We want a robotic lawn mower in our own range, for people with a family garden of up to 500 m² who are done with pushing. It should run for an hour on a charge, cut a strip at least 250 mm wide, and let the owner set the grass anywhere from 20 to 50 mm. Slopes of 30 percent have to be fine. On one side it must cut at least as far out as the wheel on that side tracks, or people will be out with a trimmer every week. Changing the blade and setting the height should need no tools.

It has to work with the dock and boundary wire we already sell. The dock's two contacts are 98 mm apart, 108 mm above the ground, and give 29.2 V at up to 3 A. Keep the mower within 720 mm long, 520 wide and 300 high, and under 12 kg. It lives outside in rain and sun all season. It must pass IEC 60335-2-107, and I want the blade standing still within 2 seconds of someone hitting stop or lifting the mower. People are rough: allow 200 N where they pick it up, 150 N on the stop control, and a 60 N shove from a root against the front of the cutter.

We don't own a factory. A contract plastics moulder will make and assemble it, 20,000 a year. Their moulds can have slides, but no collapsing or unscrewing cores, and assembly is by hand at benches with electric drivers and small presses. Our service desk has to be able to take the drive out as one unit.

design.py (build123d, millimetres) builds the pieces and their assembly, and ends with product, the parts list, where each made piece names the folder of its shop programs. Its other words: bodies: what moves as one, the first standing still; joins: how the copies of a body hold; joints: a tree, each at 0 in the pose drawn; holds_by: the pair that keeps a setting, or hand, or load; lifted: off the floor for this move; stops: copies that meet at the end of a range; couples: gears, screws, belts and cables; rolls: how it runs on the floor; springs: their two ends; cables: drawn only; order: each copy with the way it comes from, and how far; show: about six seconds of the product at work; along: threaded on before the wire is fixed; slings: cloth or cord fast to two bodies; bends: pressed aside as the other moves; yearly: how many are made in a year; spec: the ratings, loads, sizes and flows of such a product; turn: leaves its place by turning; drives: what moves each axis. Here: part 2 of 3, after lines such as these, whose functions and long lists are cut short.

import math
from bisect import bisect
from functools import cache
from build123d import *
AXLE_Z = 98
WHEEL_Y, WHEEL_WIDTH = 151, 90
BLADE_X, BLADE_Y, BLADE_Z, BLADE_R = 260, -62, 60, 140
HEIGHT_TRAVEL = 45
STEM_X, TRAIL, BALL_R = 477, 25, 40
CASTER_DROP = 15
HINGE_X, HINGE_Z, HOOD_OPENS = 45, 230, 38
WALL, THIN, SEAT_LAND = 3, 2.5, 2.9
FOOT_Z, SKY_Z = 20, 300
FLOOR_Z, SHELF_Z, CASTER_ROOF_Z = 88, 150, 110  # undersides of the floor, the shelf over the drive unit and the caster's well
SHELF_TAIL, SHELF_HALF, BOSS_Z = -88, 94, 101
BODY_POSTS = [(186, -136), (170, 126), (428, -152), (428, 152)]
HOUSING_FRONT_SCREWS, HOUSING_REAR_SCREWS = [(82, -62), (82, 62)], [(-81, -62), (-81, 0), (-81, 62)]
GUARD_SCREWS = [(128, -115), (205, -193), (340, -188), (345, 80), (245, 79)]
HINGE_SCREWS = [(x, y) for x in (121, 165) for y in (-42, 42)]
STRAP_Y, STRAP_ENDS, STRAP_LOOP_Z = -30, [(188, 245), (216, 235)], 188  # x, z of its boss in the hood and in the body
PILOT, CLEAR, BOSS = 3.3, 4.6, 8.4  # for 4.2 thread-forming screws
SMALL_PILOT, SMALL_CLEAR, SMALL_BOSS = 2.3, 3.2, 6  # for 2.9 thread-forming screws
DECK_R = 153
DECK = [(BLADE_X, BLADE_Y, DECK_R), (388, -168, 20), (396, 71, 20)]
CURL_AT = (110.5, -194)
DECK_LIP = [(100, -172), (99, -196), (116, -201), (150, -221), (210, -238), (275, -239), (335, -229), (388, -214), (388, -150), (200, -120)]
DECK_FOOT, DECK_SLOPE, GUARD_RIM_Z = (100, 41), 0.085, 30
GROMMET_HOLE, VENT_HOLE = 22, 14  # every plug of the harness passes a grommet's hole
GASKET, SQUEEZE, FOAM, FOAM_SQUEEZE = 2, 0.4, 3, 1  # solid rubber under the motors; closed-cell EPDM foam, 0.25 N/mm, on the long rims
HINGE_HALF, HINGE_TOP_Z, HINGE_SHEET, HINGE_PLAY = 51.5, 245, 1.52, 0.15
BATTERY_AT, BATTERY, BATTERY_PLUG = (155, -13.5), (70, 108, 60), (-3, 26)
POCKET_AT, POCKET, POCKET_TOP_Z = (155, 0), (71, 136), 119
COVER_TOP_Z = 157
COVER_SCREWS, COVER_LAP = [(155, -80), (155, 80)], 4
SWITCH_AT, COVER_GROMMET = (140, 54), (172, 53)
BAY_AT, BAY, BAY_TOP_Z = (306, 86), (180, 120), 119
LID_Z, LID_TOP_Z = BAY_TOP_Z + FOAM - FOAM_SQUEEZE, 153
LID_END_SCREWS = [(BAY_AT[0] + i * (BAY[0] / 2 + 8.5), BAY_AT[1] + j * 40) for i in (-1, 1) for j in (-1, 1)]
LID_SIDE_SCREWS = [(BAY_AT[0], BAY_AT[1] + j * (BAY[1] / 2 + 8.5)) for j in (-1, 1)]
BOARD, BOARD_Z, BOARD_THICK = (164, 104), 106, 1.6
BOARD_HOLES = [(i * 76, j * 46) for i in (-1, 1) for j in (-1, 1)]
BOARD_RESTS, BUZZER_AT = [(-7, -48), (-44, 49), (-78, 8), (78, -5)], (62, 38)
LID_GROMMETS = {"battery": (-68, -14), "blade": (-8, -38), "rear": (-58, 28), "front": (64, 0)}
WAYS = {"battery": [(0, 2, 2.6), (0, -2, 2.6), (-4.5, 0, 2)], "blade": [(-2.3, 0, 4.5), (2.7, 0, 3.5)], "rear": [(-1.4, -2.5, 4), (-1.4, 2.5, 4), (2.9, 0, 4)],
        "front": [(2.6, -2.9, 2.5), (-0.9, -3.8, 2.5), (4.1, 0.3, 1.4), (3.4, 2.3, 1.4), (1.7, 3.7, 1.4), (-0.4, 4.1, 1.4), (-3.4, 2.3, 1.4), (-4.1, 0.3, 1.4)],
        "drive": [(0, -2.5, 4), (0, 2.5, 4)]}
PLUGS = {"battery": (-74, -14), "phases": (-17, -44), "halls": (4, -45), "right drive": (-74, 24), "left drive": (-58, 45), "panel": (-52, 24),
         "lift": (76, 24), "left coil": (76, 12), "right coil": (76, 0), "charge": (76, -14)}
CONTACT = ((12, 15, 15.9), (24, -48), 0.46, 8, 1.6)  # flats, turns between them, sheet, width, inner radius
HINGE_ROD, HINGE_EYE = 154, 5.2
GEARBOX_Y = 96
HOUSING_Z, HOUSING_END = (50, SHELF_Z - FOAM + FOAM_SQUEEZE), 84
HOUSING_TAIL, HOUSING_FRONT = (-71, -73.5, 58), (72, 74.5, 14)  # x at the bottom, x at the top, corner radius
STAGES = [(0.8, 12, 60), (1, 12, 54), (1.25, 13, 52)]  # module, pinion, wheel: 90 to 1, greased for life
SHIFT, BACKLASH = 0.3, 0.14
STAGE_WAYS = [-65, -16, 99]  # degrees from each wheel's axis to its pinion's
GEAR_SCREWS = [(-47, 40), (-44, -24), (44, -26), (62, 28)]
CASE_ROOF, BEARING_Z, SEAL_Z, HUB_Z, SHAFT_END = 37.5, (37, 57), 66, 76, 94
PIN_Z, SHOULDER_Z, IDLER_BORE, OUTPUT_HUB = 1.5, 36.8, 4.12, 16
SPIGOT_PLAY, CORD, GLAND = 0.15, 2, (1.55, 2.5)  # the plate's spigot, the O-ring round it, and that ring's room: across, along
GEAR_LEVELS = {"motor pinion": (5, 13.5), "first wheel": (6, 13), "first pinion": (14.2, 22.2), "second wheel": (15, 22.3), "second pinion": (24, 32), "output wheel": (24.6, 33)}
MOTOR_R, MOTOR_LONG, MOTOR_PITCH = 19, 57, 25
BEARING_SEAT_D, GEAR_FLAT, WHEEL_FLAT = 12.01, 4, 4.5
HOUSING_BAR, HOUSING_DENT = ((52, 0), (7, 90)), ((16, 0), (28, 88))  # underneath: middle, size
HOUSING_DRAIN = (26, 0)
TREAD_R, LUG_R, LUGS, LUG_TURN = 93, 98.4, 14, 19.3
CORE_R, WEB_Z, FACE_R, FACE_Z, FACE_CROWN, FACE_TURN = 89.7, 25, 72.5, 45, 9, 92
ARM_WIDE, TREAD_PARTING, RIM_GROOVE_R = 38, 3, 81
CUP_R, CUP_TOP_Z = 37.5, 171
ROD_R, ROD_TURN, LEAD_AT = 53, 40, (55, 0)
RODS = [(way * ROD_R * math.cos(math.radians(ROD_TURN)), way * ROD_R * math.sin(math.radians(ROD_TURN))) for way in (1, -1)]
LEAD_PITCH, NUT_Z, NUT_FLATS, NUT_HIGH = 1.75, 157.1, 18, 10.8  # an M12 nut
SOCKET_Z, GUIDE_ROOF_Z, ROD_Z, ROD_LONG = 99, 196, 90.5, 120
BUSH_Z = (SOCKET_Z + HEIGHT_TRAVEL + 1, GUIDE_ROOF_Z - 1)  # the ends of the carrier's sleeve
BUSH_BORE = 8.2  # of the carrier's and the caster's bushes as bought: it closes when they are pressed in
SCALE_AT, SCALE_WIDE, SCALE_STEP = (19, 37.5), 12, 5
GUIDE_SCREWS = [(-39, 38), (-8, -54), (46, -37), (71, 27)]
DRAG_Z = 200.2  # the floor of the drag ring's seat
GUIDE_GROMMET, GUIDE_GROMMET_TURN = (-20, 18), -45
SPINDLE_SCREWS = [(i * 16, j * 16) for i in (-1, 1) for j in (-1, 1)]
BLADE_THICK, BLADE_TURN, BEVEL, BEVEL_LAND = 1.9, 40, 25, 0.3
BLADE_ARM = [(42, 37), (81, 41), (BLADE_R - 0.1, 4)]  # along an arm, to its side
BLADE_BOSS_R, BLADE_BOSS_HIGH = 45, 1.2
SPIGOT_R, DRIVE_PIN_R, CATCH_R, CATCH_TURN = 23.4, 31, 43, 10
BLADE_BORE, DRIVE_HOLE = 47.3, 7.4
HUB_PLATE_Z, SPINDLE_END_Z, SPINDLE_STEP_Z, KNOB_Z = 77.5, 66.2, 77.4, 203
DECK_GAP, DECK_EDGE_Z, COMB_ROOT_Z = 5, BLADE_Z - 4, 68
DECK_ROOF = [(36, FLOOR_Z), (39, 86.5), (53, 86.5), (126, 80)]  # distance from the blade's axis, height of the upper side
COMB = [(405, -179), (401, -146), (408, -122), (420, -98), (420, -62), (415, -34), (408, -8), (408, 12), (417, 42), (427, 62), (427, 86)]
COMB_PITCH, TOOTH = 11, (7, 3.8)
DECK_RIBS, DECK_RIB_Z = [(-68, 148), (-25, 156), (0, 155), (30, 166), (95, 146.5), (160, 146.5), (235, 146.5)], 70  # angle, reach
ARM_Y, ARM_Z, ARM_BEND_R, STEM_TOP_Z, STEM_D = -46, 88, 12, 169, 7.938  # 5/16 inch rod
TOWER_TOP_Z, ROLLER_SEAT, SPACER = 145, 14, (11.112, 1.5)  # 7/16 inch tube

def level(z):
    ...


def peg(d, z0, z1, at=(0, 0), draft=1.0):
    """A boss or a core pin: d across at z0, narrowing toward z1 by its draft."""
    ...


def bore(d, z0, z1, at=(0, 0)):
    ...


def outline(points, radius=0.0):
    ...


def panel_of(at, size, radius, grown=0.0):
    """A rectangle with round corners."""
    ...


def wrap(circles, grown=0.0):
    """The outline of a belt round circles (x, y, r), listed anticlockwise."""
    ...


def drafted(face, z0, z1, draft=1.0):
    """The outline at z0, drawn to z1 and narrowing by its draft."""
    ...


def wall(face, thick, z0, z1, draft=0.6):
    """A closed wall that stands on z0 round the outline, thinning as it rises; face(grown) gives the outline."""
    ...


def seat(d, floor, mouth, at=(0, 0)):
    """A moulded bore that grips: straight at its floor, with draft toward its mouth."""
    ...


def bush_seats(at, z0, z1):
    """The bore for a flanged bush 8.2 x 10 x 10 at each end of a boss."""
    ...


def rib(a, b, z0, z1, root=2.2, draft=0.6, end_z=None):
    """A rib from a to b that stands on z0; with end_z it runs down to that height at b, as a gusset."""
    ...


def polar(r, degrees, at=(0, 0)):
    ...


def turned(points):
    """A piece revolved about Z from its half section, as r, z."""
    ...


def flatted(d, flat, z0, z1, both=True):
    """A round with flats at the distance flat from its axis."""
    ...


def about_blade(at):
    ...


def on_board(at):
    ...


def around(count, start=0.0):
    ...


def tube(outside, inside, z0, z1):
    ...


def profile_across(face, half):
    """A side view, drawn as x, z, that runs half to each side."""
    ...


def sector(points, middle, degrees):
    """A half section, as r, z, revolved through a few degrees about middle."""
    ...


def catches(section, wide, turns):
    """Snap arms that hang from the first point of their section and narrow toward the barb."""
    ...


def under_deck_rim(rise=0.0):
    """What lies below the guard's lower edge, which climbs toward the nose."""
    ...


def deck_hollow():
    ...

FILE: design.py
def make_blade_guard():
    with BuildPart() as guard:
        add([drafted(wrap(DECK, 8), 30, 75), drafted(outline(DECK_LIP), 30, 75)])
        add(under_deck_rim(THIN), mode=Mode.INTERSECT)
        add(drafted(wrap(DECK), FLOOR_Z, 30, -2))
        # The lip that curls up in front of the right wheel
        with Locations(CURL_AT):
            add(sector([(0, 30), (19.4, 30), (18.6, 54), (16.6, 54), (16.3, 44.2), (0, 44.2)], 215, 110))
        add([under_deck_rim(), deck_hollow()], mode=Mode.SUBTRACT)
        add([drafted(wrap(DECK, -18), FLOOR_Z, FLOOR_Z - 4, 0)] + [bore(CLEAR, FLOOR_Z, FLOOR_Z - 4, at) for at in GUARD_SCREWS], mode=Mode.SUBTRACT)
        # Beside the blade the outer rim reaches further down, against hands, and runs up toward the nose to ride over roots
        rim = [(x, y + 1) for x, y in DECK_LIP[3:8]] + [(x, y + 4) for x, y in DECK_LIP[7:2:-1]]
        lip_z = lambda x: DECK_FOOT[1] + DECK_SLOPE * (x - DECK_FOOT[0]) + 1
        side = outline([(140, GUARD_RIM_Z), (335, GUARD_RIM_Z), (386, lip_z(386)), (140, lip_z(140))])
        add(drafted(outline(rim), 70, GUARD_RIM_Z - 5, 0.6) & profile_across(side, 320))
        split(bisect_by=Plane((DECK[1][0] - 1, 0, FLOOR_Z), z_dir=(1, 0, 0.03)), keep=Keep.BOTTOM)
    return guard.part


def deck_plan(inset=0.0):
    """Round behind the blade, with straight sides that run on to the comb."""
    r, blade = DECK_R - DECK_GAP, Vector(BLADE_X, BLADE_Y)
    right, left = (Vector(*end) - blade for end in (COMB[0], COMB[-1]))
    ends = [polar(r, math.degrees(math.atan2(to.Y, to.X) + way * math.acos(r / to.length)), (BLADE_X, BLADE_Y)) for to, way in ((left, 1), (right, -1))]
    edge = Wire([Edge.make_three_point_arc(ends[0], (BLADE_X - r, BLADE_Y), ends[1]), *Wire.make_polygon([ends[1], *COMB, ends[0]], close=False).edges()])
    return Face(edge.offset_2d(-inset, Kind.INTERSECTION) if inset else edge)


def under_deck_roof(inset=0.0):
    roof = [(r, z - inset) for r, z in DECK_ROOF]
    return Pos(BLADE_X, BLADE_Y) * turned([(0, 0), (250, 0), (250, roof[-1][1]), *roof[::-1], (0, roof[0][1])])


def make_mowing_deck():
    """A closed dish under the motor's carrier. At every cutting height its wall and the comb in front reach 4 below the blade."""
    blade, roof = (BLADE_X, BLADE_Y), DECK_ROOF[-1][1] - 1
    spans = [(Vector(*a), Vector(*b)) for a, b in zip(COMB, COMB[1:])]
    teeth = [(a + (b - a) * (k + 0.5) / count, Vector(a.Y - b.Y, b.X - a.X).normalized()) for a, b in spans for count in [round((b - a).length / COMB_PITCH)] for k in range(count)]
    with BuildPart() as deck:
        add([drafted(deck_plan(), COMB_ROOT_Z, FLOOR_Z + 1), drafted(deck_plan(), COMB_ROOT_Z, DECK_EDGE_Z)])
        add(drafted(deck_plan(THIN), DECK_EDGE_Z, FLOOR_Z) & under_deck_roof(WALL), mode=Mode.SUBTRACT)
        # Grass comes in between the teeth
        mouth = [(COMB[0][0] - 12, COMB[0][1] + 2), (440, COMB[0][1] + 8), (440, COMB[-1][1] - 5), (COMB[0][0] - 12, COMB[-1][1] - 5)]
        add(drafted(outline(mouth), DECK_EDGE_Z, COMB_ROOT_Z), mode=Mode.SUBTRACT)
        add([rib(at + way * 0.6, at + way * TOOTH[0], roof, DECK_EDGE_Z, TOOTH[1]) for at, way in teeth[1:-1]])
        add([rib(polar(29, a, blade), polar(reach, a, blade), FLOOR_Z, DECK_RIB_Z, 2.7) for a, reach in DECK_RIBS])
        add(peg(112, DECK_RIB_Z - 1, HUB_PLATE_Z + THIN + 2, blade, 10), mode=Mode.SUBTRACT)
        add(under_deck_roof(), mode=Mode.INTERSECT)
        add([bore(27.2, FLOOR_Z, FLOOR_Z - WALL, blade)] + [bore(4.5, FLOOR_Z, FLOOR_Z - WALL, about_blade(at)) for at in SPINDLE_SCREWS], mode=Mode.SUBTRACT)
        add(bore(10, DECK_RIB_Z, FLOOR_Z, BODY_POSTS[0]), mode=Mode.SUBTRACT)  # the way to a screw of the body
    return deck.part


def box_cover(at, size, radius, z0, z1, ears):
    """A box that is open below, of that size inside, with ears for its screws."""
    with BuildPart() as cover:
        add(drafted(panel_of(at, size, radius, THIN), z0, z1))
        fillet(cover.edges().group_by(Axis.Z)[-1], 3.5)
        with BuildSketch(level(z0)):
            add([wrap([(*ear, 5.5), (*root, 8)]) for ear, root in ears])
            with Locations(*[ear for ear, _ in ears]):
                Circle(CLEAR / 2, mode=Mode.SUBTRACT)
        extrude(amount=WALL)
        room = drafted(panel_of(at, size, radius), z0, z1 - THIN)
        add(room.fillet(1, room.edges().group_by(Axis.Z)[-1]), mode=Mode.SUBTRACT)
    return cover.part


def make_battery_cover():
    with BuildPart() as cover:
        add(box_cover(POCKET_AT, (POCKET[0] + 1.6, POCKET[1] + 1.6), 2.5, POCKET_TOP_Z, COVER_TOP_Z, [((x, y), (x, y * 0.86)) for x, y in COVER_SCREWS]))
        # A skirt laps over the pocket's wall, and sheds the rain
        pocket = lambda grown: panel_of(POCKET_AT, POCKET, 2, grown)
        add(drafted(pocket(5), POCKET_TOP_Z, POCKET_TOP_Z + THIN, 0) - drafted(pocket(2), POCKET_TOP_Z, POCKET_TOP_Z + THIN, 0))
        add(wall(lambda grown: pocket(2.8 + grown), 2.2, POCKET_TOP_Z, POCKET_TOP_Z - COVER_LAP, 1))
        with BuildSketch(level(COVER_TOP_Z)):
            with Locations(SWITCH_AT):
                Rectangle(19.2, 12.9)  # cut-out of a 21 x 15 rocker switch
            with Locations(COVER_GROMMET):
                Circle(GROMMET_HOLE / 2)
        extrude(amount=-THIN, mode=Mode.SUBTRACT)
    return cover.part


def make_battery_pad():
    with BuildPart() as pad:
        with BuildSketch():
            RectangleRounded(56, 90, 5)
        extrude(amount=5)
    return pad.part


def make_electronics_lid():
    with BuildPart() as lid:
        ears = [((x, y), (x + math.copysign(11, BAY_AT[0] - x), y)) for x, y in LID_END_SCREWS] + [((x, y), (x, y + math.copysign(11, BAY_AT[1] - y))) for x, y in LID_SIDE_SCREWS]
        add(box_cover(BAY_AT, (BAY[0] - 5, BAY[1] - 5), 5.5, LID_Z, LID_TOP_Z, ears))
        # The flange, with a lip round the gasket
        add(drafted(panel_of(BAY_AT, BAY, 8, 3.6), LID_Z - THIN, LID_Z + THIN) - drafted(panel_of(BAY_AT, BAY, 8, -1), LID_Z, LID_Z + THIN, 0))
        add(drafted(panel_of(BAY_AT, BAY, 8, 2.2), LID_Z - THIN, LID_Z, 0), mode=Mode.SUBTRACT)
        # Holes for the grommets, and for the vent over the buzzer
        holes = [(GROMMET_HOLE, at) for at in LID_GROMMETS.values()] + [(VENT_HOLE, BUZZER_AT)]
        add([bore(d, LID_TOP_Z, LID_TOP_Z - THIN, on_board(at)) for d, at in holes], mode=Mode.SUBTRACT)
    return lid.part


def flat_gasket(outer, inner, thick):
    with BuildPart() as gasket:
        with BuildSketch():
            add(outer)
            add(inner, mode=Mode.SUBTRACT)
        extrude(amount=thick)
    return gasket.part


def make_lid_gasket():
    return flat_gasket(panel_of((0, 0), BAY, 8, 2), panel_of((0, 0), BAY, 8, -2.5), FOAM)


def make_main_board():
    with BuildPart() as board:
        with BuildSketch():
            RectangleRounded(*BOARD, 3)
            with Locations(*BOARD_HOLES):
                Circle(SMALL_CLEAR / 2, mode=Mode.SUBTRACT)
            with Locations(Pos(*PLUGS["phases"]) * Pos(0, 3)):  # the pegs of a Mega-Fit plug
                with GridLocations(16, 0, 2, 1):
                    Circle(1.5, mode=Mode.SUBTRACT)
        extrude(amount=BOARD_THICK)
    return board.part


# ---------------------------------------------------------------- sheet metal
def gooseneck():
    """The side of the hood's hinge, as x, z about the rod: an eye, a straight arm and an arc that passes under the panel's edge."""
    top = HINGE_TOP_Z - 2 * HINGE_SHEET - HINGE_Z
    return [(114 - HINGE_X, top, 0), (59, top, 0), (59, -2, 20), (55.5, -15.4, 3), (9, 1.5, 8), (3, 7, 5), (-6.5, 6.5, 6), (-6.5, -6.5, 6), (2, -6, 6), (62, -27.4, 9),
            (76, -6, 20), (172 - HINGE_X, top - 5, 4), (172 - HINGE_X, top, 0)]


def rounded_polygon(corners):
    """An outline from corners (x, y, radius)."""
    face = outline([c[:2] for c in corners])
    for x, y, radius in corners:
        if radius:
            face = face.fillet_2d(radius, [face.vertices().sort_by_distance((x, y, 0))[0]])
    return face


def make_hood_hinge():
    back, front = gooseneck()[0][0] + HINGE_X, gooseneck()[-1][0] + HINGE_X
    foot = HINGE_TOP_Z - 2 * HINGE_SHEET
    with BuildPart() as hinge:
        with BuildSketch(Plane.YZ.offset(back)) as section:
            for inset, mode in ((0, Mode.ADD), (HINGE_SHEET, Mode.SUBTRACT)):
                y, z, r = HINGE_HALF - inset, HINGE_TOP_Z - inset, 2 * HINGE_SHEET - inset
                add(rounded_polygon([(-y, foot - 9, 0), (y, foot - 9, 0), (y, z, r), (-y, z, r)]), mode=mode)
            split(bisect_by=Plane.XZ.offset(-foot), keep=Keep.BOTTOM)
        extrude(amount=front - back)
        for y in (HINGE_HALF, HINGE_SHEET - HINGE_HALF):
            with BuildSketch(Plane((HINGE_X, y, HINGE_Z), x_dir=(1, 0, 0), z_dir=(0, -1, 0))):
                add(rounded_polygon(gooseneck()[::-1]))
                Circle(HINGE_EYE / 2, mode=Mode.SUBTRACT)
            extrude(amount=HINGE_SHEET, dir=(0, -1, 0))
        add([bore(CLEAR, HINGE_TOP_Z, foot, at) for at in HINGE_SCREWS], mode=Mode.SUBTRACT)
    return hinge.part


def make_hinge_rod():
    with BuildPart() as rod:
        Cylinder(2.5, HINGE_ROD)
        chamfer(rod.edges().filter_by(GeomType.CIRCLE), 0.5)
    return rod.part


def make_charging_contact():
    """A leaf that bows forward from its screw and bears on its tip; it lies flat on XY and reaches along X."""
    flats, turns, sheet, wide, radius = CONTACT
    with BuildPart() as contact:
        with BuildSketch(Plane.XZ.offset(-wide / 2)):
            with BuildLine() as middle:
                end = Line((-flats[0] / 2, sheet / 2), (flats[0] / 2, sheet / 2))
                for flat, turn in zip(flats[1:], turns):
                    end = JernArc(end @ 1, end % 1, radius + sheet / 2, turn)
                    end = Line(end @ 1, end @ 1 + (end % 1) * flat)
            trace(line_width=sheet)
        extrude(amount=wide)
        Hole(SMALL_CLEAR / 2)
    return contact.part


# ---------------------------------------------------------------- drive unit
def gear_axes():
    """The axes of output gear, second gear, first gear and motor, on the gearbox's plate."""
    axes = [(0, 0)]
    for (module, pinion, wheel), way in zip(STAGES[::-1], STAGE_WAYS[::-1]):
        axes.append(polar(module * (pinion + wheel) / 2, way, axes[-1]))
    return axes


def gearbox_place(side):
    """Where the gearbox's own frame lies; side is -1 on the right."""
    return Rot(0, 0, 90 + 90 * side) * Pos(0, -GEARBOX_Y, AXLE_Z) * Plane.XZ.location


def housing_side(inset=0.0):
    (tail, tail_top, tail_r), (front, front_top, front_r) = HOUSING_TAIL, HOUSING_FRONT
    low, high = HOUSING_Z[0] + inset, HOUSING_Z[1] - inset
    return rounded_polygon([(tail + inset, low, tail_r - inset), (front - inset, low, front_r - inset), (front_top - inset, high, inset), (tail_top + inset, high, inset)])


def housing_recess(side):
    """The recess in each end, between the wall and the gearbox, and the way for the motor."""
    motor = gear_axes()[3]
    deep = HOUSING_END - GEARBOX_Y
    return [Pos(0, side * GEARBOX_Y, 0) * Plane.XZ.location * drafted(housing_side(THIN), 0, -side * deep, 1), gearbox_place(side) * peg(43, 0, deep - 5, motor)]


def make_drive_housing():
    low, top = HOUSING_Z
    motor, deep = gear_axes()[3], HOUSING_END - GEARBOX_Y
    with BuildPart() as housing:
        add([profile_across(housing_side(), GEARBOX_Y - 0.5), drafted(panel_of(*HOUSING_BAR, 1.5), low + 0.5, low - 1.2, 5)])
        add(drafted(panel_of(*HOUSING_DENT, 7), low, low + 0.8, 5), mode=Mode.SUBTRACT)
        for side in (-1, 1):
            add(housing_recess(side)[0], mode=Mode.SUBTRACT)
            with Locations(gearbox_place(side)):
                add([peg(48.4, deep - 1, SQUEEZE - GASKET, motor)] + [peg(BOSS + 0.5, deep - 1, 0, at) for at in GEAR_SCREWS])
                add([peg(PILOT, 0, deep + 0.8, at, 0.5) for at in GEAR_SCREWS], mode=Mode.SUBTRACT)
        room = outline([(x + math.copysign(WALL, -x), z) for x, z in ((HOUSING_TAIL[0], low + WALL), (HOUSING_FRONT[0], low + WALL), (HOUSING_FRONT[1], top + 1), (HOUSING_TAIL[1], top + 1))])
        for radius, corner in ((HOUSING_TAIL[2], 0), (HOUSING_FRONT[2], -1)):
            room = room.fillet_2d(radius - WALL, [room.vertices().group_by(Axis.Y)[0].sort_by(Axis.X)[corner]])
        add(profile_across(room, GEARBOX_Y) & drafted(panel_of((0, 0), (200, 2 * (HOUSING_END - THIN)), 2), top + 0.5, low, 0.6), mode=Mode.SUBTRACT)
        add([housing_recess(side)[1] for side in (-1, 1)], mode=Mode.SUBTRACT)
        add(bore(3, low, low + WALL, HOUSING_DRAIN), mode=Mode.SUBTRACT)
        # Ears: the front ones are screwed from below, the rear ones through the shelf
        for x, y in HOUSING_FRONT_SCREWS + HOUSING_REAR_SCREWS:
            root = (HOUSING_FRONT[1] if x > 0 else HOUSING_TAIL[1]) - math.copysign(1.5, x)
            add(drafted(outline([(root, y - 9), (x + math.copysign(5.5, x), y - 5), (x + math.copysign(5.5, x), y + 5), (root, y + 9)]), top, top - WALL, 0))
            add(bore(BOSS, top, SHELF_Z, (x, y)))
        add([peg(BOSS, top - 1, SHELF_Z - 13, at) for at in HOUSING_REAR_SCREWS])
        add([rib((x + math.copysign(4, x), y + v), (x - math.copysign(9, x), y + v), top - 1, top - 4, 2, end_z=top - 16) for x, y in HOUSING_FRONT_SCREWS for v in (-5.6, 5.6)])
        add([bore(CLEAR, SHELF_Z, top - WALL, at) for at in HOUSING_FRONT_SCREWS] + [peg(PILOT, SHELF_Z, SHELF_Z - 11, at, 0.5) for at in HOUSING_REAR_SCREWS], mode=Mode.SUBTRACT)
    return housing.part


def housing_mouth(grown):
    tail, front = HOUSING_TAIL[1], HOUSING_FRONT[1]
    return panel_of(((tail + front) / 2, 0), (front - tail, 2 * HOUSING_END + 2), 8, grown)


def make_housing_gasket():
    return flat_gasket(housing_mouth(1), housing_mouth(-4.5), FOAM)


def make_motor_gasket():
    return flat_gasket(Circle(25, mode=Mode.PRIVATE), Circle(21.4, mode=Mode.PRIVATE), GASKET)


def toothed(module, teeth, shift):
    """The outline of a 20 degree involute gear with a tooth on X."""
    pitch, pressure = module * teeth / 2, math.radians(20)
    base, root, tip = pitch * math.cos(pressure), pitch - module * (1.25 - shift), pitch + module * (1 + shift)
    involute = lambda a: math.tan(a) - a
    half = (module * (math.pi / 2 + 2 * shift * math.tan(pressure)) - BACKLASH / 2) / (2 * pitch) + involute(pressure)
    start = max(base, root)
    flank = [(r, math.degrees(half - involute(math.acos(min(base / r, 1))))) for r in (start, start + 0.45 * (tip - start), tip)]
    edges = []
    for turn in around(teeth):
        rising, falling = ([polar(r, turn + way * a) for r, a in flank] for way in (-1, 1))
        gap = [falling[0], polar(root, turn + flank[0][1]), polar(root, turn + 360 / teeth - flank[0][1]), polar(start, turn + 360 / teeth - flank[0][1])]
        gap = gap if root < start - 0.01 else gap[::3]
        edges += [Edge.make_three_point_arc(*rising), Edge.make_line(rising[2], falling[2]), Edge.make_three_point_arc(*falling[::-1])]
        edges += [Edge.make_line(a, b) for a, b in zip(gap, gap[1:])]
    return Face(Wire(edges))


def pinion_of(stage):
    return toothed(STAGES[stage][0], STAGES[stage][1], SHIFT)


def wheel_of(stage):
    return toothed(STAGES[stage][0], STAGES[stage][2], -SHIFT)


def gear_turns():
    """How far output gear, second gear, first gear and motor pinion stand turned, so that they mesh."""
    turns = [0.0]
    for (_, pinion, wheel), way in zip(STAGES[::-1], STAGE_WAYS[::-1]):
        turns.append(way + 180 - (0.5 - (way - turns[-1]) * wheel / 360) * 360 / pinion)
    return turns


def pinion_bore(z0, z1):
    return flatted(3.25, 1.13, z0, z1, both=False)


def make_motor_pinion():
    with BuildPart() as pinion:
        add(drafted(pinion_of(0), *GEAR_LEVELS["motor pinion"], 0))
        add(pinion_bore(*GEAR_LEVELS["motor pinion"]), mode=Mode.SUBTRACT)
    return pinion.part


def idler(stage, name):
    """A moulded wheel with the next stage's pinion; its web is cored out from below, and its straight bore runs on a hardened dowel."""
    (low, high), (foot, top) = GEAR_LEVELS[f"{name} wheel"], GEAR_LEVELS[f"{name} pinion"]
    rim, collar = STAGES[stage][0] * (STAGES[stage][2] / 2 - 4.5), STAGES[stage + 1][0] * (STAGES[stage + 1][1] + 3.6)
    with BuildPart() as gear:
        add([drafted(wheel_of(stage), low, high, 0), peg(collar, high, foot, draft=5), drafted(pinion_of(stage + 1), foot, top, 0)])
        add(turned([(4.4, low), (rim, low), (rim - 0.1, high - 2.4), (7, high - 2.4), (5.6, high - 1), (4.5, high - 1)]), mode=Mode.SUBTRACT)
        r, c = IDLER_BORE / 2, 0.6
        add(turned([(0, low), (r + c, low), (r, low + c), (r, top - c), (r + c, top), (0, top)]), mode=Mode.SUBTRACT)
    return gear.part


def make_first_gear():
    return idler(0, "first")


def make_second_gear():
    return idler(1, "second")


def output_gear_holes(z0, z1):
    return [flatted(10.06, GEAR_FLAT + 0.03, z0, z1)] + [bore(12, z0, z1, polar(19.5, a)) for a in around(6, 10)]


def make_output_gear():
    low, high = GEAR_LEVELS["output wheel"]
    with BuildPart() as gear:
        add([drafted(wheel_of(2), low, high, 0), bore(OUTPUT_HUB, high, SHOULDER_Z)])
        add(output_gear_holes(low, SHOULDER_Z), mode=Mode.SUBTRACT)
    return gear.part


def gear_room(grown=0.0):
    output, second, first, motor = gear_axes()
    return wrap([(*output, 36.5), (*motor, 18), (*first, 27), (*second, 30.5)], grown)


def gearbox_flange():
    output, second, first, motor = gear_axes()
    a, b, c, d = [(*at, 6.5) for at in GEAR_SCREWS]
    return wrap([a, b, (*output, 41), c, (*motor, 26), d, (*first, 31.5), (*second, 35)])


def motor_screws():
    return [polar(MOTOR_PITCH / 2, a, gear_axes()[3]) for a in around(2, STAGE_WAYS[0] + 90)]


def make_gearbox_seal():
    """The O-ring as it lies round the plate's spigot."""
    path = gear_room(GLAND[0] / 2 - SPIGOT_PLAY).outer_wire()
    with BuildPart() as seal:
        with BuildSketch(Plane(path @ 0, z_dir=path % 0)):
            Circle(CORD / 2)
        sweep(path=path)
    return seal.part


def make_gearbox_plate():
    _, second, first, motor = gear_axes()
    with BuildPart() as plate:
        add(drafted(gearbox_flange(), 0, WALL, 0))
        add(drafted(gear_room(-SPIGOT_PLAY), WALL, WALL + SEAT_LAND, 0) - drafted(gear_room(-1.9), WALL, WALL + SEAT_LAND, 0))
        add(peg(42.7, 0, -5, motor) - peg(39, 0, -5, motor, -1))
        for at, gear in ((first, "first wheel"), (second, "second wheel")):
            add([peg(8.6, WALL, GEAR_LEVELS[gear][0] - 0.25, at), peg(8.6, 0, -1.2, at) if gear == "second wheel" else peg(8.6, WALL, 1, at)])
            add(bore(3.96, PIN_Z, GEAR_LEVELS[gear][0], at), mode=Mode.SUBTRACT)
        add([bore(13.1, 0, WALL, motor)] + [bore(SMALL_CLEAR, 0, WALL, at) for at in motor_screws()] + [bore(CLEAR, 0, WALL, at) for at in GEAR_SCREWS], mode=Mode.SUBTRACT)
    return plate.part


def make_gear_case():
    _, second, first, _ = gear_axes()
    roof, nose = CASE_ROOF + THIN, SEAL_Z + 7.5
    with BuildPart() as case:
        add([drafted(gearbox_flange(), WALL, 2 * WALL, 0), drafted(gear_room(4.1), WALL, 8), drafted(gear_room(THIN), WALL, roof), peg(34.6, roof, nose)])
        add([rib(polar(15.5, a), polar(34, a), roof - 1, nose - 6, 2.4, end_z=roof + 2) for a in around(6, 8)] + [peg(8.6, roof, roof + 4, at) for at in (first, second)])
        add(drafted(gear_room(), WALL, CASE_ROOF), mode=Mode.SUBTRACT)
        # The O-ring is squeezed across, between this rebate and the plate's spigot, and so puts no load on the screws
        add([drafted(gear_room(GLAND[0] - SPIGOT_PLAY), WALL, WALL + GLAND[1], 0), drafted(gear_room(GLAND[0] + 0.15), WALL, WALL + 0.55, 30)], mode=Mode.SUBTRACT)
        for at, gear in ((first, "first pinion"), (second, "second pinion")):
            add(peg(8.8, CASE_ROOF, GEAR_LEVELS[gear][1] + 0.25, at))
            add(seat(4.06, PIN_Z + 40.3, GEAR_LEVELS[gear][1], at), mode=Mode.SUBTRACT)
        # Seats of two 6001 bearings and a 15 x 28 x 7 shaft seal
        add([*seat(27.9, BEARING_Z[0] + 8, CASE_ROOF), peg(25.8, BEARING_Z[0] + 8, BEARING_Z[1], draft=0.6), *seat(27.9, BEARING_Z[1], nose)], mode=Mode.SUBTRACT)
        add([Solid.make_cone(14, 14.5, 0.5, level(nose - 0.5))] + [bore(CLEAR, WALL, 2 * WALL, at) for at in GEAR_SCREWS], mode=Mode.SUBTRACT)
    return case.part


def tapped_m5(z, way):
    """An M5 hole, 11 deep in a drilling of 14, from z along way."""
    return turned([(0, z), (2.5, z), (2.5, z + way * 11), (2.1, z + way * 11), (2.1, z + way * 14), (0, z + way * 15.25)])


def make_wheel_shaft():
    start, end, collar = GEAR_LEVELS["output wheel"][0] + 0.3, SHAFT_END - 0.3, BEARING_Z[1] + 8
    with BuildPart() as shaft:
        with BuildSketch(Plane.XZ):
            Polygon((0, start), (4.5, start), (5, start + 0.5), (5, SHOULDER_Z), (5.7, SHOULDER_Z), (BEARING_SEAT_D / 2, SHOULDER_Z + 0.3), (BEARING_SEAT_D / 2, collar),
                    (7.5, collar), (7.5, HUB_Z - 0.8), (7.1, HUB_Z), (6, HUB_Z), (6, end - 0.5), (5.5, end), (0, end), align=None)
        revolve()
        # Flats for the gear and the wheel
        for flat, z0, z1 in ((GEAR_FLAT, start, SHOULDER_Z), (WHEEL_FLAT, HUB_Z, end)):
            with Locations(*[(way * (flat + 5), 0, (z0 + z1) / 2) for way in (-1, 1)]):
                Box(10, 20, z1 - z0, mode=Mode.SUBTRACT)
        add([tapped_m5(start, 1), tapped_m5(end, -1)], mode=Mode.SUBTRACT)
    return shaft.part


# ---------------------------------------------------------------- wheels
def wheel_place(side):
    return Rot(0, 0, 90 + 90 * side) * Pos(0, -WHEEL_Y, AXLE_Z) * Plane.XZ.location


def rim_r(z):
    return CORE_R - 1.5 * (z / WHEEL_WIDTH + 0.5)


def make_wheel_core():
    half, well = WHEEL_WIDTH / 2, FACE_R + 0.8
    hub, hub_top = HUB_Z + GEARBOX_Y - WHEEL_Y, SHAFT_END + GEARBOX_Y - WHEEL_Y
    with BuildPart() as core:
        with BuildSketch(Plane.XZ) as section:
            Polygon((0, hub), (9.2, hub), (9.3, WEB_Z), (well + 2.3, WEB_Z), (well + 2.7, half - WALL), (rim_r(half) - WALL, half - WALL), (CORE_R - WALL, -half), (CORE_R, -half),
                    (rim_r(half), half), (well + 0.3, half), (well, WEB_Z + THIN), (9.3, WEB_Z + THIN), (9, hub_top), (0, hub_top), align=None)
            fillet(section.vertices().filter_by(lambda v: v.Y == half and v.X < 80), 1)
        revolve()
        add(turned([(RIM_GROOVE_R - 1, half), (RIM_GROOVE_R, half - 0.6), (RIM_GROOVE_R + 1, half)]), mode=Mode.SUBTRACT)
        # Ribs behind the web, the flatted bore and the slots for the face's catches
        add([rib(polar(8, a), polar(well + 1, a), WEB_Z + 1, hub + 0.3, 2.2) for a in around(9, FACE_TURN + 20)])
        add(flatted(12.1, WHEEL_FLAT + 0.05, hub, hub_top), mode=Mode.SUBTRACT)
        add([sector([(FACE_R - 4, WEB_Z), (FACE_R + 0.25, WEB_Z), (FACE_R + 0.25, WEB_Z + THIN), (FACE_R - 4, WEB_Z + THIN)], a, 12) for a in around(3, FACE_TURN)], mode=Mode.SUBTRACT)
    return core.part

def lug(end, start):
    """A lug of the tread that points along X: highest and widest on the mould's parting, between its two ends."""
    def across(z, ramp=0.0):
        fall = abs(z - TREAD_PARTING) * math.tan(math.radians(1))
        foot, tip = TREAD_R - 2, LUG_R - fall - ramp
        return Wire.make_polygon([(foot, fall - 5.7, z), (tip, fall / 2 - 1.5 - ramp / 2, z), (tip, 1.5 + ramp / 2 - fall / 2, z), (foot, 5.7 - fall, z)])

    low, high = sorted((end, start))
    return Solid.make_loft([across(low, 4), across(low + 3), across(TREAD_PARTING), across(high - 3), across(high, 4)], ruled=True)


def make_wheel_tread():
    half = WHEEL_WIDTH / 2
    with BuildPart() as tread:
        with BuildSketch(Plane.XZ) as section:
            Polygon((CORE_R, -half), (TREAD_R - 0.8, -half), (TREAD_R, TREAD_PARTING), (TREAD_R - 0.7, half), (rim_r(half), half), align=None)
            fillet(section.vertices().filter_by(lambda v: v.Y == half and v.X > CORE_R), 3)
        revolve()
        for ends, turn in (((43, -5), LUG_TURN), ((12, -43), LUG_TURN + 180 / LUGS)):
            with PolarLocations(0, LUGS, turn):
                add(lug(*ends))
    return tread.part


def under_face(rise=0.0):
    """The round under the wheel face's crown."""
    radius = (FACE_R ** 2 + FACE_CROWN ** 2) / (2 * FACE_CROWN)
    return Solid.make_sphere(radius + rise, Plane((0, 0, FACE_Z + FACE_CROWN - radius), x_dir=(0, 0, -1), z_dir=(0, 1, 0)))


def face_pockets(inner, outer, aside, radius):
    """The three hollows between the face's arms."""
    with BuildSketch() as pockets:
        Circle(outer)
        Circle(inner, mode=Mode.SUBTRACT)
        with PolarLocations(50, 3, FACE_TURN):
            Rectangle(100, ARM_WIDE + 2 * aside, mode=Mode.SUBTRACT)
        fillet(pockets.vertices(), radius)
    return [Face(face.outer_wire()) for face in pockets.faces()]


def face_catches():
    r, barb = FACE_R, WEB_Z - 0.1
    section = [(r - 2.2, FACE_Z - 4), (r - 0.1, FACE_Z - 4), (r + 0.1, barb), (r + 0.9, barb), (r + 0.9, barb - 0.6), (r - 0.5, barb - 3.5), (r - 1.8, barb - 3.5)]
    return catches(section, 12, around(3, FACE_TURN))


def make_wheel_face():
    skin, floor, foot, sky = 2.2, FACE_Z - 2, WEB_Z + THIN, FACE_Z + 12
    with BuildPart() as hollow:
        add(peg(2 * FACE_R - 4.8, FACE_Z - 5, sky))
        add(under_face(-skin), mode=Mode.INTERSECT)
        add([drafted(p, sky, floor - skin) for p in face_pockets(42 - skin, FACE_R, -skin, 4)], mode=Mode.SUBTRACT)
    with BuildPart() as face:
        add(peg(2 * FACE_R - 0.1, FACE_Z - 5, sky))
        add(under_face(), mode=Mode.INTERSECT)
        # Beads round the rim, the hollows and the middle
        with BuildSketch(level(FACE_Z - 1)) as beads:
            for radius, mode in ((71, Mode.ADD), (68.4, Mode.SUBTRACT), (21, Mode.ADD), (19, Mode.SUBTRACT)):
                Circle(radius, mode=mode)
            add(face_pockets(39.6, 70, -2.4, 4.4))
        add(extrude(beads.sketch, 14, mode=Mode.PRIVATE) & under_face(0.6))
        add([drafted(p, sky, floor) for p in face_pockets(42, 68.6, 0, 2)], mode=Mode.SUBTRACT)
        add(tube(71, 69.4, FACE_Z, sky) - under_face(-0.5), mode=Mode.SUBTRACT)
        add(hollow.part, mode=Mode.SUBTRACT)
        # The deep slots stand on the wheel's web
        add([drafted(p, floor - 1, foot) for p in face_pockets(43.4 - skin, 54 + skin, 5 - skin, 2 + skin)])
        add([drafted(p, floor, foot + skin) for p in face_pockets(43.4, 54, 5, 2)], mode=Mode.SUBTRACT)
        add(face_catches())
    return face.part


# ---------------------------------------------------------------- cutting unit
def nut_slot(grown, end):
    """The plan of the slot that takes the M12 nut from the front."""
    x, half = LEAD_AT[0], NUT_FLATS / 2 + 0.1 + grown
    corner, flare = half / math.cos(math.radians(30)), 0.01 * (end - x)
    return outline([(x - corner, 0), (x - corner / 2, -half), (end, -half - flare), (end, half + flare), (x - corner / 2, half)])


def nut_room():
    return drafted(nut_slot(0, 110), NUT_Z, CUP_TOP_Z - WALL, 0)


def height_scale():
    """A blade that rises through the guide's roof: each step that shows there is 5 more of cutting height."""
    roof, steps = GUIDE_ROOF_Z + THIN, HEIGHT_TRAVEL // SCALE_STEP + 1
    side = [(SCALE_WIDE / 2 + 0.3, CUP_TOP_Z - 1)]
    for k in range(steps):
        side += [(SCALE_WIDE / 2 - 0.45 * k, roof + k * SCALE_STEP), (SCALE_WIDE / 2 - 0.45 * k - 0.39, roof + k * SCALE_STEP)]
    side += [(side[-1][0] - 0.03, roof + HEIGHT_TRAVEL + 2)]
    blade = profile_across(outline(side + [(-x, z) for x, z in side[::-1]]), 3) & drafted(panel_of((0, 0), (20, 3.6), 0), CUP_TOP_Z - 1, SKY_Z - 50, 0.55)
    return Pos(*SCALE_AT) * blade


def make_motor_carrier():
    top, floor, under = CUP_TOP_Z, FLOOR_Z + WALL, CUP_TOP_Z - WALL
    (foot, head), (sleeve, fork) = BUSH_Z, RODS
    with BuildPart() as carrier:
        add(peg(2 * CUP_R, FLOOR_Z, top, draft=-0.6))
        add(drafted(carrier_plan(), under, top, 0))
        add([peg(15.6, under, foot, sleeve), peg(15.6, top, head, sleeve), peg(15.6, under, under - 9, fork), peg(27, FLOOR_Z, FLOOR_Z - 6), height_scale()])
        add([rib(polar(CUP_R - 1, ROD_TURN + a), polar(ROD_R - 6, ROD_TURN + a), under + 1, z, 2.6) for a, z in ((0, foot + 3), (180, under - 8))])
        add(rib(polar(ROD_R - 6, ROD_TURN), polar(CUP_R, ROD_TURN), top - 1, head - 3, 2.6, end_z=top + 2))
        add([rib((CUP_R - 2, y), (LEAD_AT[0] - 8.5, y), under + 1, foot + 3, 2.6, end_z=NUT_Z - 2) for y in (-7, 7)])
        # The nut lies between a floor and a roof, and the screw keeps it in
        add(drafted(nut_slot(2.9, LEAD_AT[0] + 9.5), under, NUT_Z - 3.5))
        add([nut_room(), bore(12.6, NUT_Z - 4, top, LEAD_AT)], mode=Mode.SUBTRACT)
        # The rod beside the screw guides it: 37 off the screw, on bushes 52 long in all. The second rod runs in a slot and keeps it from turning
        slot = wrap([(*polar(ROD_R + v, ROD_TURN + 180), 4.12) for v in (-0.7, 0.7)])
        add([peg(2 * CUP_R - 5.6, floor, top, draft=-0.7), *bush_seats(sleeve, foot, head), drafted(slot, under, top, 0), drafted(slot, under, under - 9, -0.8)], mode=Mode.SUBTRACT)
        # The motor's pilot and screws, and the seat of a 12 x 22 x 5 shaft seal
        add([bore(22.1, floor - 2.2, floor), bore(15, FLOOR_Z - 1, floor), *seat(22, FLOOR_Z - 1, FLOOR_Z - 6)] + [bore(4.5, FLOOR_Z, floor, at) for at in SPINDLE_SCREWS], mode=Mode.SUBTRACT)
    return carrier.part


def carrier_plan(grown=0.0):
    cup = (0, 0, CUP_R + 3)
    return wrap([(*RODS[1], 8.5), cup, (*LEAD_AT, 16), (*RODS[0], 8.5), cup], grown)


def make_carrier_guide():
    roof = GUIDE_ROOF_Z + THIN
    with BuildPart() as guide:
        add(drafted(carrier_plan(3 + THIN), BOSS_Z, roof, 0.8))
        fillet(guide.edges().group_by(Axis.Z)[-1], 3)
        with BuildSketch(level(BOSS_Z)):
            add([wrap([(x, y, 5.5), (0.72 * x, 0.72 * y, 10)]) for x, y in GUIDE_SCREWS])
            with Locations(*GUIDE_SCREWS):
                Circle(CLEAR / 2, mode=Mode.SUBTRACT)
        extrude(amount=WALL)
        add(drafted(carrier_plan(3), BOSS_Z, GUIDE_ROOF_Z, 0.8), mode=Mode.SUBTRACT)
        # Sockets of the rods, the screw's bearing and the slot of the scale; the roof is the upper stop
        add([peg(13.6, roof - 1, ROD_Z + ROD_LONG + 2.7, at) for at in RODS] + [peg(13.6, GUIDE_ROOF_Z, GUIDE_ROOF_Z - 7, LEAD_AT)])
        add([cut for at in RODS for cut in seat(8.15, ROD_Z + ROD_LONG + 0.3, GUIDE_ROOF_Z, at)], mode=Mode.SUBTRACT)
        add(drafted(panel_of(SCALE_AT, (SCALE_WIDE + 2, 5), 1), GUIDE_ROOF_Z, roof, 0), mode=Mode.SUBTRACT)
        # Under the knob an 8 x 2 O-ring drags on the screw, so that shaking can't turn it
        add(peg(15.6, roof - 1, KNOB_Z - 0.4, LEAD_AT))
        add([bore(11.4, DRAG_Z, KNOB_Z, LEAD_AT), bore(8.4, GUIDE_ROOF_Z - 7, KNOB_Z, LEAD_AT), bore(GROMMET_HOLE, GUIDE_ROOF_Z, roof, GUIDE_GROMMET)], mode=Mode.SUBTRACT)
        # The motor's warm air leaves through the roof
        add([drafted(wrap([(x, -34, 2.5), (x, -12, 2.5)]), GUIDE_ROOF_Z, roof, 0) for x in range(-18, 19, 9)], mode=Mode.SUBTRACT)
        add([drafted(wrap([(x, 6, 2.5), (x, 28, 2.5)]), GUIDE_ROOF_Z, roof, 0) for x in range(0, 19, 9)], mode=Mode.SUBTRACT)
    return guide.part


def height_screw_section():
    low, neck, top = ROD_Z + 0.5, GUIDE_ROOF_Z - 7.3, KNOB_Z + 12
    return [(3.5, low), (4, low + 0.5), (4, SOCKET_Z), (5, SOCKET_Z), (6, SOCKET_Z + 1), (6, neck - 1), (5, neck), (4, neck), (4, top - 0.5), (3.5, top)]


def make_height_screw():
    section = height_screw_section()
    with BuildPart() as screw:
        with BuildSketch(Plane.XZ):
            Polygon((0, section[0][1]), *section, (0, section[-1][1]), align=None)
        revolve()
    return screw.part


def make_height_knob():
    top = KNOB_Z + 22
    with BuildPart() as knob:
        add(peg(44, KNOB_Z, top, draft=2))
        add([peg(9, KNOB_Z, top, polar(25.4, a), -2) for a in around(8)], mode=Mode.SUBTRACT)
        add(peg(37.4, KNOB_Z, top - THIN, draft=3), mode=Mode.SUBTRACT)
        add([peg(13.6, top - 1, KNOB_Z)] + [rib(polar(5.5, a), polar(19, a), top - 1, KNOB_Z + 4, 1.8) for a in around(4, 22.5)])
        add([bore(7.92, KNOB_Z + 4.5, KNOB_Z + 12), peg(7.92, KNOB_Z + 4.5, KNOB_Z, draft=-0.55), peg(7, KNOB_Z + 12, top - THIN), Solid.make_cone(4.4, 3.97, 0.5, level(KNOB_Z))], mode=Mode.SUBTRACT)
    return knob.part


BARB_Z = BLADE_Z + BLADE_BOSS_HIGH - 0.28  # the outer edge of a barb's ramp


def hub_catches():
    """The barbs bear on the blade by a ramp of 18 degrees, which takes up 0.4 of scatter and wedges tighter as the hub spins."""
    r = CATCH_R
    section = [(r - 2.7, HUB_PLATE_Z), (r - 0.65, HUB_PLATE_Z), (r - 0.45, BARB_Z + 0.44), (r + 0.9, BARB_Z), (r + 0.9, BARB_Z - 0.6), (r - 0.8, BARB_Z - 4), (r - 2.2, BARB_Z - 4)]
    return catches(section, 12, around(2, CATCH_TURN))


def hub_windows(z0, z1):
    return [sector([(CATCH_R - 0.65, z0), (CATCH_R + 2.6, z0), (CATCH_R + 2.6, z1), (CATCH_R - 0.65, z1)], a, 18) for a in around(2, CATCH_TURN)]


def make_blade_hub():
    top, face, tip = HUB_PLATE_Z + THIN, BLADE_Z + BLADE_THICK, BLADE_Z - 3
    pins, floor, boss = around(2, CATCH_TURN + 90), tip + 2.2, face + BLADE_BOSS_HIGH
    with BuildPart() as hub:
        with BuildSketch(Plane.XZ):
            Polygon((0, top), (8.2, top), (8.5, floor), (SPIGOT_R - 2.3, floor), (SPIGOT_R - 2, top), (49.8, top), (49.5, face), (47.3, face), (47, HUB_PLATE_Z), (SPIGOT_R + 0.3, HUB_PLATE_Z),
                    (SPIGOT_R, tip + 1), (SPIGOT_R - 0.7, tip), (5.6, tip), (5.5, SPINDLE_END_Z - 2.7), (0, SPINDLE_END_Z - 2.7), align=None)
        revolve()
        for a in around(4, CATCH_TURN + 45):
            add([rib(polar(7.5, a), polar(SPIGOT_R - 1, a), floor - 1, top - 1, 2.2), rib(polar(SPIGOT_R - 1, a), polar(48, a), HUB_PLATE_Z + 1, SPINDLE_END_Z - 2, 2)])
        # Six crush ribs centre the blade without play
        add([peg(2.4, HUB_PLATE_Z, tip + 1.2, polar(BLADE_BORE / 2 - 1.04, a), 0.55) for a in around(6, CATCH_TURN)])
        # The drive pins stand on pedestals that reach down to the blade, and so are loaded in shear only
        add([drafted(wrap([(*polar(SPIGOT_R + 3, a), 4.6), (*polar(DRIVE_PIN_R, a), 6.2)]), HUB_PLATE_Z, boss + 0.3) for a in pins])
        add([peg(DRIVE_HOLE - 0.15, boss + 0.3, tip + 1.5, polar(DRIVE_PIN_R, a)) for a in pins] + hub_catches())
        add([drafted(wrap([(*polar(SPIGOT_R + 3.5, a), 2.4), (*polar(DRIVE_PIN_R, a), 3.6)]), top, boss + 2.8) for a in pins], mode=Mode.SUBTRACT)
        add([peg(2.6, boss + 2.8, tip + 3.5, polar(DRIVE_PIN_R, a)) for a in pins] + hub_windows(HUB_PLATE_Z, top), mode=Mode.SUBTRACT)
        # The screw draws the socket tight onto the spindle's end and its step; two flats drive it, and give way first if the blade strikes
        socket, land, step = flatted(9.92, 3.96, 0, 1).faces().sort_by(Axis.Z)[0], SPINDLE_END_Z + 5, SPINDLE_STEP_Z - 0.3
        add([drafted(socket, SPINDLE_END_Z, land, 0), drafted(socket, land, step, -0.55), bore(11.92, step, top), bore(5.3, tip, SPINDLE_END_Z)], mode=Mode.SUBTRACT)
    return hub.part


def blade_outline():
    arm = [(u, -v) for u, v in BLADE_ARM] + BLADE_ARM[::-1]
    return [polar(math.hypot(u, v), a + math.degrees(math.atan2(v, u))) for a in around(3, BLADE_TURN) for u, v in arm]


def blade_slot(turn):
    """The slot that a catch of the hub hooks into, with room to squeeze it."""
    return [polar(CATCH_R, turn + a) for a in range(-24, 25, 6)] + [polar(DRIVE_PIN_R + 1, turn + a) for a in range(24, -25, -12)]


def blade_edges():
    """The six cutting edges, with the steel on their left."""
    corners = blade_outline()
    return [(corners[k + i], corners[k + i + 1]) for k in (0, 6, 12) for i in (1, 3)]


def make_blade():
    with BuildPart() as blade:
        with BuildSketch(level(BLADE_Z)):
            Polygon(*blade_outline(), align=None)
        extrude(amount=BLADE_THICK)
        for r, z, mode in ((BLADE_BOSS_R, BLADE_Z + BLADE_THICK, Mode.ADD), (BLADE_BOSS_R + 0.1, BLADE_Z, Mode.SUBTRACT)):
            add(Solid.make_cone(r + BLADE_BOSS_HIGH, r, BLADE_BOSS_HIGH, level(z)), mode=mode)
        with BuildSketch(level(BLADE_Z)):
            Circle(BLADE_BORE / 2)
            with PolarLocations(DRIVE_PIN_R, 2, CATCH_TURN + 90):
                Circle(DRIVE_HOLE / 2)
            add([outline(blade_slot(a)) for a in around(2, CATCH_TURN)])
        extrude(amount=BLADE_THICK + BLADE_BOSS_HIGH, mode=Mode.SUBTRACT)
        # Both flanks of each point are bevelled, for the blade runs either way
        for a, b in blade_edges():
            way = (Vector(*b) - Vector(*a)).normalized()
            with BuildSketch(Plane(Vector(*a, BLADE_Z + BEVEL_LAND) - way * 8, x_dir=(-way.Y, way.X, 0), z_dir=way)):
                Polygon(polar(-0.5, BEVEL), polar(6, BEVEL), (-0.5, 3), align=None)
            extrude(amount=math.dist(a, b) + 16, mode=Mode.SUBTRACT)
    return blade.part


# ---------------------------------------------------------------- caster, about its stem
def caster_path():
    return [(TRAIL, ROLLER_SEAT + 6.7, BALL_R), (TRAIL, ARM_Y, BALL_R), (0, ARM_Y, ARM_Z), (0, 0, ARM_Z), (0, 0, STEM_TOP_Z)]


def make_caster_arm():
    with BuildPart() as arm:
        with BuildLine() as path:
            FilletPolyline(*caster_path(), radius=ARM_BEND_R)
        with BuildSketch(Plane(caster_path()[0], z_dir=(0, -1, 0))):
            Circle(STEM_D / 2)
        sweep(path=path.wire())
        add([Plane(caster_path()[0], z_dir=(0, -1, 0)).location * tapped_m5(0, 1), tapped_m5(STEM_TOP_Z, -1)], mode=Mode.SUBTRACT)
    return arm.part


def roller_half(tongue):
    """Half the ball, about its axle, with the seat of a 608 bearing; the halves lap at the equator."""
    inner, lap, floor = BALL_R - WALL, BALL_R - WALL / 2, ROLLER_SEAT
    with BuildPart() as half:
        Sphere(BALL_R, arc_size1=0, align=None)
        Sphere(inner, mode=Mode.SUBTRACT)
        add(peg(27.4, floor - THIN, BALL_R, draft=-0.6) & Solid.make_sphere(lap))
        add([bore(18, floor - THIN, floor), *seat(21.9, floor, floor + 7), peg(22.2, floor + 7, BALL_R, draft=-1)], mode=Mode.SUBTRACT)
        if tongue:
            add(tube(2 * lap - 0.1, 2 * inner, -2, 0))
        else:
            add(bore(2 * lap, 0, 2.1), mode=Mode.SUBTRACT)
    return half.part


def make_roller_tongue_half():
    return roller_half(True)


def make_roller_groove_half():
    return roller_half(False)


def make_roller_spacer():
    with BuildPart() as spacer:
        Cylinder(SPACER[0] / 2, 2 * ROLLER_SEAT)
        Hole(SPACER[0] / 2 - SPACER[1])
    return spacer.part


def make_lift_flag():
    """The cap on the stem: it stops the caster's drop and carries the ring magnet."""
    foot, top = TOWER_TOP_Z + 1 + CASTER_DROP, STEM_TOP_Z + THIN
    with BuildPart() as flag:
        with BuildSketch(Plane.XZ):
            Polygon((4.4, foot), (12.5, foot), (12.5, foot + THIN), (6.42, foot + THIN), (6.42, foot + THIN + 3), (6.3, top), (2.65, top), (2.65, STEM_TOP_Z), (4.05, STEM_TOP_Z),
                    (4.15, foot + 0.4), align=None)
        revolve()
    return flag.part


# ---------------------------------------------------------------- bought parts
def screw(d, long, head, high, tip, recess):
    with BuildPart() as part:
        with BuildSketch(Plane.XZ):
            with BuildLine():
                Polyline((0.3 * head, high), (0, high), (0, -long), (tip[0] / 2, -long), (d / 2, tip[1] - long), (d / 2, 0), (head / 2, 0), (head / 2, recess[0] * high))
                RadiusArc((head / 2, recess[0] * high), (0.3 * head, high), -0.45 * head)
            make_face()
        revolve()
        with BuildSketch(level(high)):
            RegularPolygon(recess[1] / 2, 6, major_radius=False)
        extrude(amount=-0.55 * high, mode=Mode.SUBTRACT)
    return part.part


def tapping_screw(d, long):
    return screw(d, long, round(1.9 * d, 1), 0.83 * d, (0.2 * d, 0.8 * d), (0.5, 0.7 * d))


def button_screw(d, long):
    return screw(d, long, 1.9 * d, 0.55 * d, (0.76 * d, 0.12 * d), (0.15, 0.6 * d))


def pan_screw(long):
    return screw(3, long, 5.6, 2.4, (2.3, 0.36), (0.42, 2))


def ring(outside, inside, high):
    with BuildPart() as part:
        Cylinder(outside / 2, high, align=(Align.CENTER, Align.CENTER, Align.MIN))
        if inside:
            Hole(inside / 2)
    return part.part


def nut(d, flats, high):
    with BuildPart() as part:
        with BuildSketch():
            RegularPolygon(flats / 2, 6, major_radius=False)
            Circle(d / 2, mode=Mode.SUBTRACT)
        extrude(amount=high)
        add(turned([(0, 0), (flats / 2, 0), (flats * 0.6, flats * 0.08), (flats * 0.6, high - flats * 0.08), (flats / 2, high), (0, high)]), mode=Mode.INTERSECT)
    return part.part


def dowel_pin(d, long):
    return turned([(0, 0), (d / 2 - 0.4, 0), (d / 2, 0.4), (d / 2, long - 0.4), (d / 2 - 0.4, long), (0, long)])


def make_set_screw():
    with BuildPart() as part:
        add(turned([(0, 0), (2, 0), (2, -4.52), (1.55, -5), (0, -5)]))
        with BuildSketch():
            RegularPolygon(1, 6, major_radius=False)
        extrude(amount=-1.95, mode=Mode.SUBTRACT)
    return part.part


def make_collar():
    with BuildPart() as collar:
        add(ring(16, 8, 8))
        add(Plane.YZ.location * bore(4, 0, 9, (0, 4)), mode=Mode.SUBTRACT)
    return collar.part


def make_flanged_bush():
    """The flange's back is on z = 0, and the sleeve points down."""
    return turned([(BUSH_BORE / 2, 1), (7.5, 1), (7.5, 0), (5, 0), (5, -8.5), (4.7, -9), (BUSH_BORE / 2, -9)])


def lip_seal(inside, outside, high):
    lip, case = inside / 2, outside / 2
    return turned([(case, 0), (case, high), (lip + 1, high), (lip, high - 1.5), (lip, high - 2.5), (lip + 1.5, high - 1.5), (case - 1.2, high - 1.5), (case - 1.2, 0)])


def wall_plug(hole):
    """It snaps into that hole in a wall of 2.5, whose upper face is z = 0."""
    r = hole / 2
    return turned([(0, 1.5), (r + 0.4, 1.5), (r + 1.2, 0), (r, 0), (r, -THIN), (r + 0.8, -THIN), (r - 0.2, -THIN - 1.5), (0, -THIN - 1.5)])


def grommet(kind):
    with BuildPart() as part:
        add(wall_plug(GROMMET_HOLE))
        add([bore(d, -5, 2, at) for *at, d in WAYS[kind]], mode=Mode.SUBTRACT)
    return part.part


def make_vent():
    with BuildPart() as vent:
        add(wall_plug(VENT_HOLE))
        add([bore(10, -5, 0.8), bore(10, 1.1, 2)], mode=Mode.SUBTRACT)
    return vent.part


def potted_sensor(d, long, ear, ear_z):
    """A sealed sensor that stands on z = 0, with an ear for one screw that far along X."""
    with BuildPart() as sensor:
        add([ring(d, 0, long), drafted(wrap([(0, 0, d / 2 - 0.2), (ear, 0, 4.5)]), ear_z, ear_z + WALL, 0)])
        add(bore(CLEAR, ear_z, ear_z + WALL, (ear, 0)), mode=Mode.SUBTRACT)
    return sensor.part


def make_hood_strap():
    """Webbing 15 x 1, as it hangs between its two bosses; it is taut two degrees before the hinge would meet the panel."""
    (x0, z0), (x1, z1) = STRAP_ENDS
    back, front, foot = x0 + 9, x1 - 9, STRAP_LOOP_Z
    with BuildPart() as strap:
        with BuildSketch(Plane.XZ.offset(-STRAP_Y)):
            with BuildLine():
                FilletPolyline((x0 - 9, z0 - 0.5), (back, z0 - 0.5), (back, foot), (front, foot), (front, z1 - 0.5), (x1 + 9, z1 - 0.5), radius=1.5)
            trace(line_width=1)
        extrude(amount=7.5, both=True)
        add([bore(CLEAR, z, z - 1, (x, STRAP_Y)) for x, z in STRAP_ENDS], mode=Mode.SUBTRACT)
    return strap.part


def make_striker():
    return turned([(1.65, 0), (6, 0), (6, THIN), (3.2, THIN), (1.65, THIN - 1.55)])


def make_striker_screw():
    return turned([(0, 0), (3, 0), (1.5, -1.5), (1.5, -12.4), (0.1, -16), (0, -16)])


def make_lock_nut():
    with BuildPart() as part:
        add([nut(3, 5.5, 2.4), turned([(1.5, 2.4), (2.6, 2.4), (2.6, 3.4), (2.2, 4), (1.5, 4)])])
    return part.part


def make_rocker_switch():
    with BuildPart() as switch:
        for size, z0, z1 in (((21, 15), 0, 2), ((19, 12.7), -11, 0)):
            with BuildSketch(level(z0)):
                Rectangle(*size)
            extrude(amount=z1 - z0)
        with Locations((-3.5, 0, -14), (3.5, 0, -14)):
            Box(0.8, 4.8, 6.2)
        add(profile_across(outline([(-7.8, 2), (7.8, 2), (8.3, 3), (8, 5.1), (-8.3, 2.6)]), 5))
    return switch.part


def make_battery():
    with BuildPart() as battery:
        Box(*BATTERY, align=(Align.CENTER, Align.CENTER, Align.MIN))
        fillet(battery.edges(), 4)
        with Locations((BATTERY_PLUG[0], BATTERY[1] / 2, BATTERY_PLUG[1])):  # its keyed socket, with the plug in it
            Box(12, 16, 7)
    return battery.part


def make_drive_motor():
    """The case with its encoder cap; the mounting face is z = 0."""
    with BuildPart() as motor:
        add(turned([(1.7, 3), (6.5, 3), (6.5, 0), (MOTOR_R, 0), (MOTOR_R, -MOTOR_LONG), (16, -MOTOR_LONG), (16, -MOTOR_LONG - 12), (0, -MOTOR_LONG - 12), (0, -MOTOR_LONG), (1.7, -MOTOR_LONG)]))
        with Locations((0, 0, -MOTOR_LONG - 12)):  # its six-pole socket
            Box(17, 6, 14)
        add([bore(3, 0, -5, (x, 0)) for x in (-MOTOR_PITCH / 2, MOTOR_PITCH / 2)], mode=Mode.SUBTRACT)
    return motor.part


def make_drive_motor_shaft():
    low, high = GEAR_LEVELS["motor pinion"]
    with BuildPart() as shaft:
        add([bore(3.175, 0.2 - MOTOR_LONG, low), flatted(3.175, 1.1, low, high, both=False)])
    return shaft.part


def make_blade_motor():
    with BuildPart() as motor:
        add(turned([(6.1, -2), (11, -2), (11, 0), (31.5, 0), (31.5, 68), (28, 72), (0, 72), (0, 66), (6.1, 66)]))
        add([bore(4, 0, 7, at) for at in SPINDLE_SCREWS], mode=Mode.SUBTRACT)
    return motor.part


def make_blade_motor_shaft():
    with BuildPart() as shaft:
        add([bore(12, SPINDLE_STEP_Z, FLOOR_Z + WALL + 65.8), flatted(10, 4, SPINDLE_END_Z, SPINDLE_STEP_Z)])
        add(tapped_m5(SPINDLE_END_Z, 1), mode=Mode.SUBTRACT)
    return shaft.part


def make_ring_terminal():
    with BuildPart() as terminal:
        add([drafted(wrap([(0, 0, 3), (0, 8, 1.4)]), 0, 0.6, 0), Solid.make_cylinder(1.5, 5, Plane((0, 7, 1.5), z_dir=(0, 1, 0)))])
        Hole(SMALL_CLEAR / 2)
    return terminal.part


# ---------------------------------------------------------------- assembly
BOTH = (-1, 1)  # right, left
FLIP, FORWARD, RIGHTWARD = Rot(180, 0, 0), Plane.YZ.location, Plane.XZ.location
CUTTER, STEM, AXLE = Pos(BLADE_X, BLADE_Y), Pos(STEM_X, 0), Pos(STEM_X + TRAIL, 0, BALL_R) * RIGHTWARD
OUTPUT_AT, SECOND_AT, FIRST_AT, MOTOR_AT = gear_axes()
SECOND_TURN, FIRST_TURN, MOTOR_TURN = gear_turns()[1:]


def on(places, z, turn=Location()):
    return [Pos(*at, z) * turn for at in places]


def in_gearboxes(places, z, turn=Location()):
    return [gearbox_place(side) * place for side in BOTH for place in on(places, z, turn)]


if __name__ == "__main__":
    short_screw, long_screw, board_screw, small_screw = tapping_screw(4.2, 13), tapping_screw(4.2, 16), tapping_screw(2.9, 13), tapping_screw(2.9, 9.5)
    m3_screw, m3_long_screw, m4_screw, m5_screw = pan_screw(6), pan_screw(10), button_screw(4, 12), button_screw(5, 10)
    drive_motor, drive_motor_shaft, motor_pinion, motor_gasket = make_drive_motor(), make_drive_motor_shaft(), make_motor_pinion(), make_motor_gasket()
    gearbox_plate, gear_case, dowel, wheel_shaft = make_gearbox_plate(), make_gear_case(), dowel_pin(4, 40), make_wheel_shaft()
    gearbox_seal, m4_washer = make_gearbox_seal(), ring(9, 4.3, 0.8)
    first_gear, second_gear, output_gear = make_first_gear(), make_second_gear(), make_output_gear()
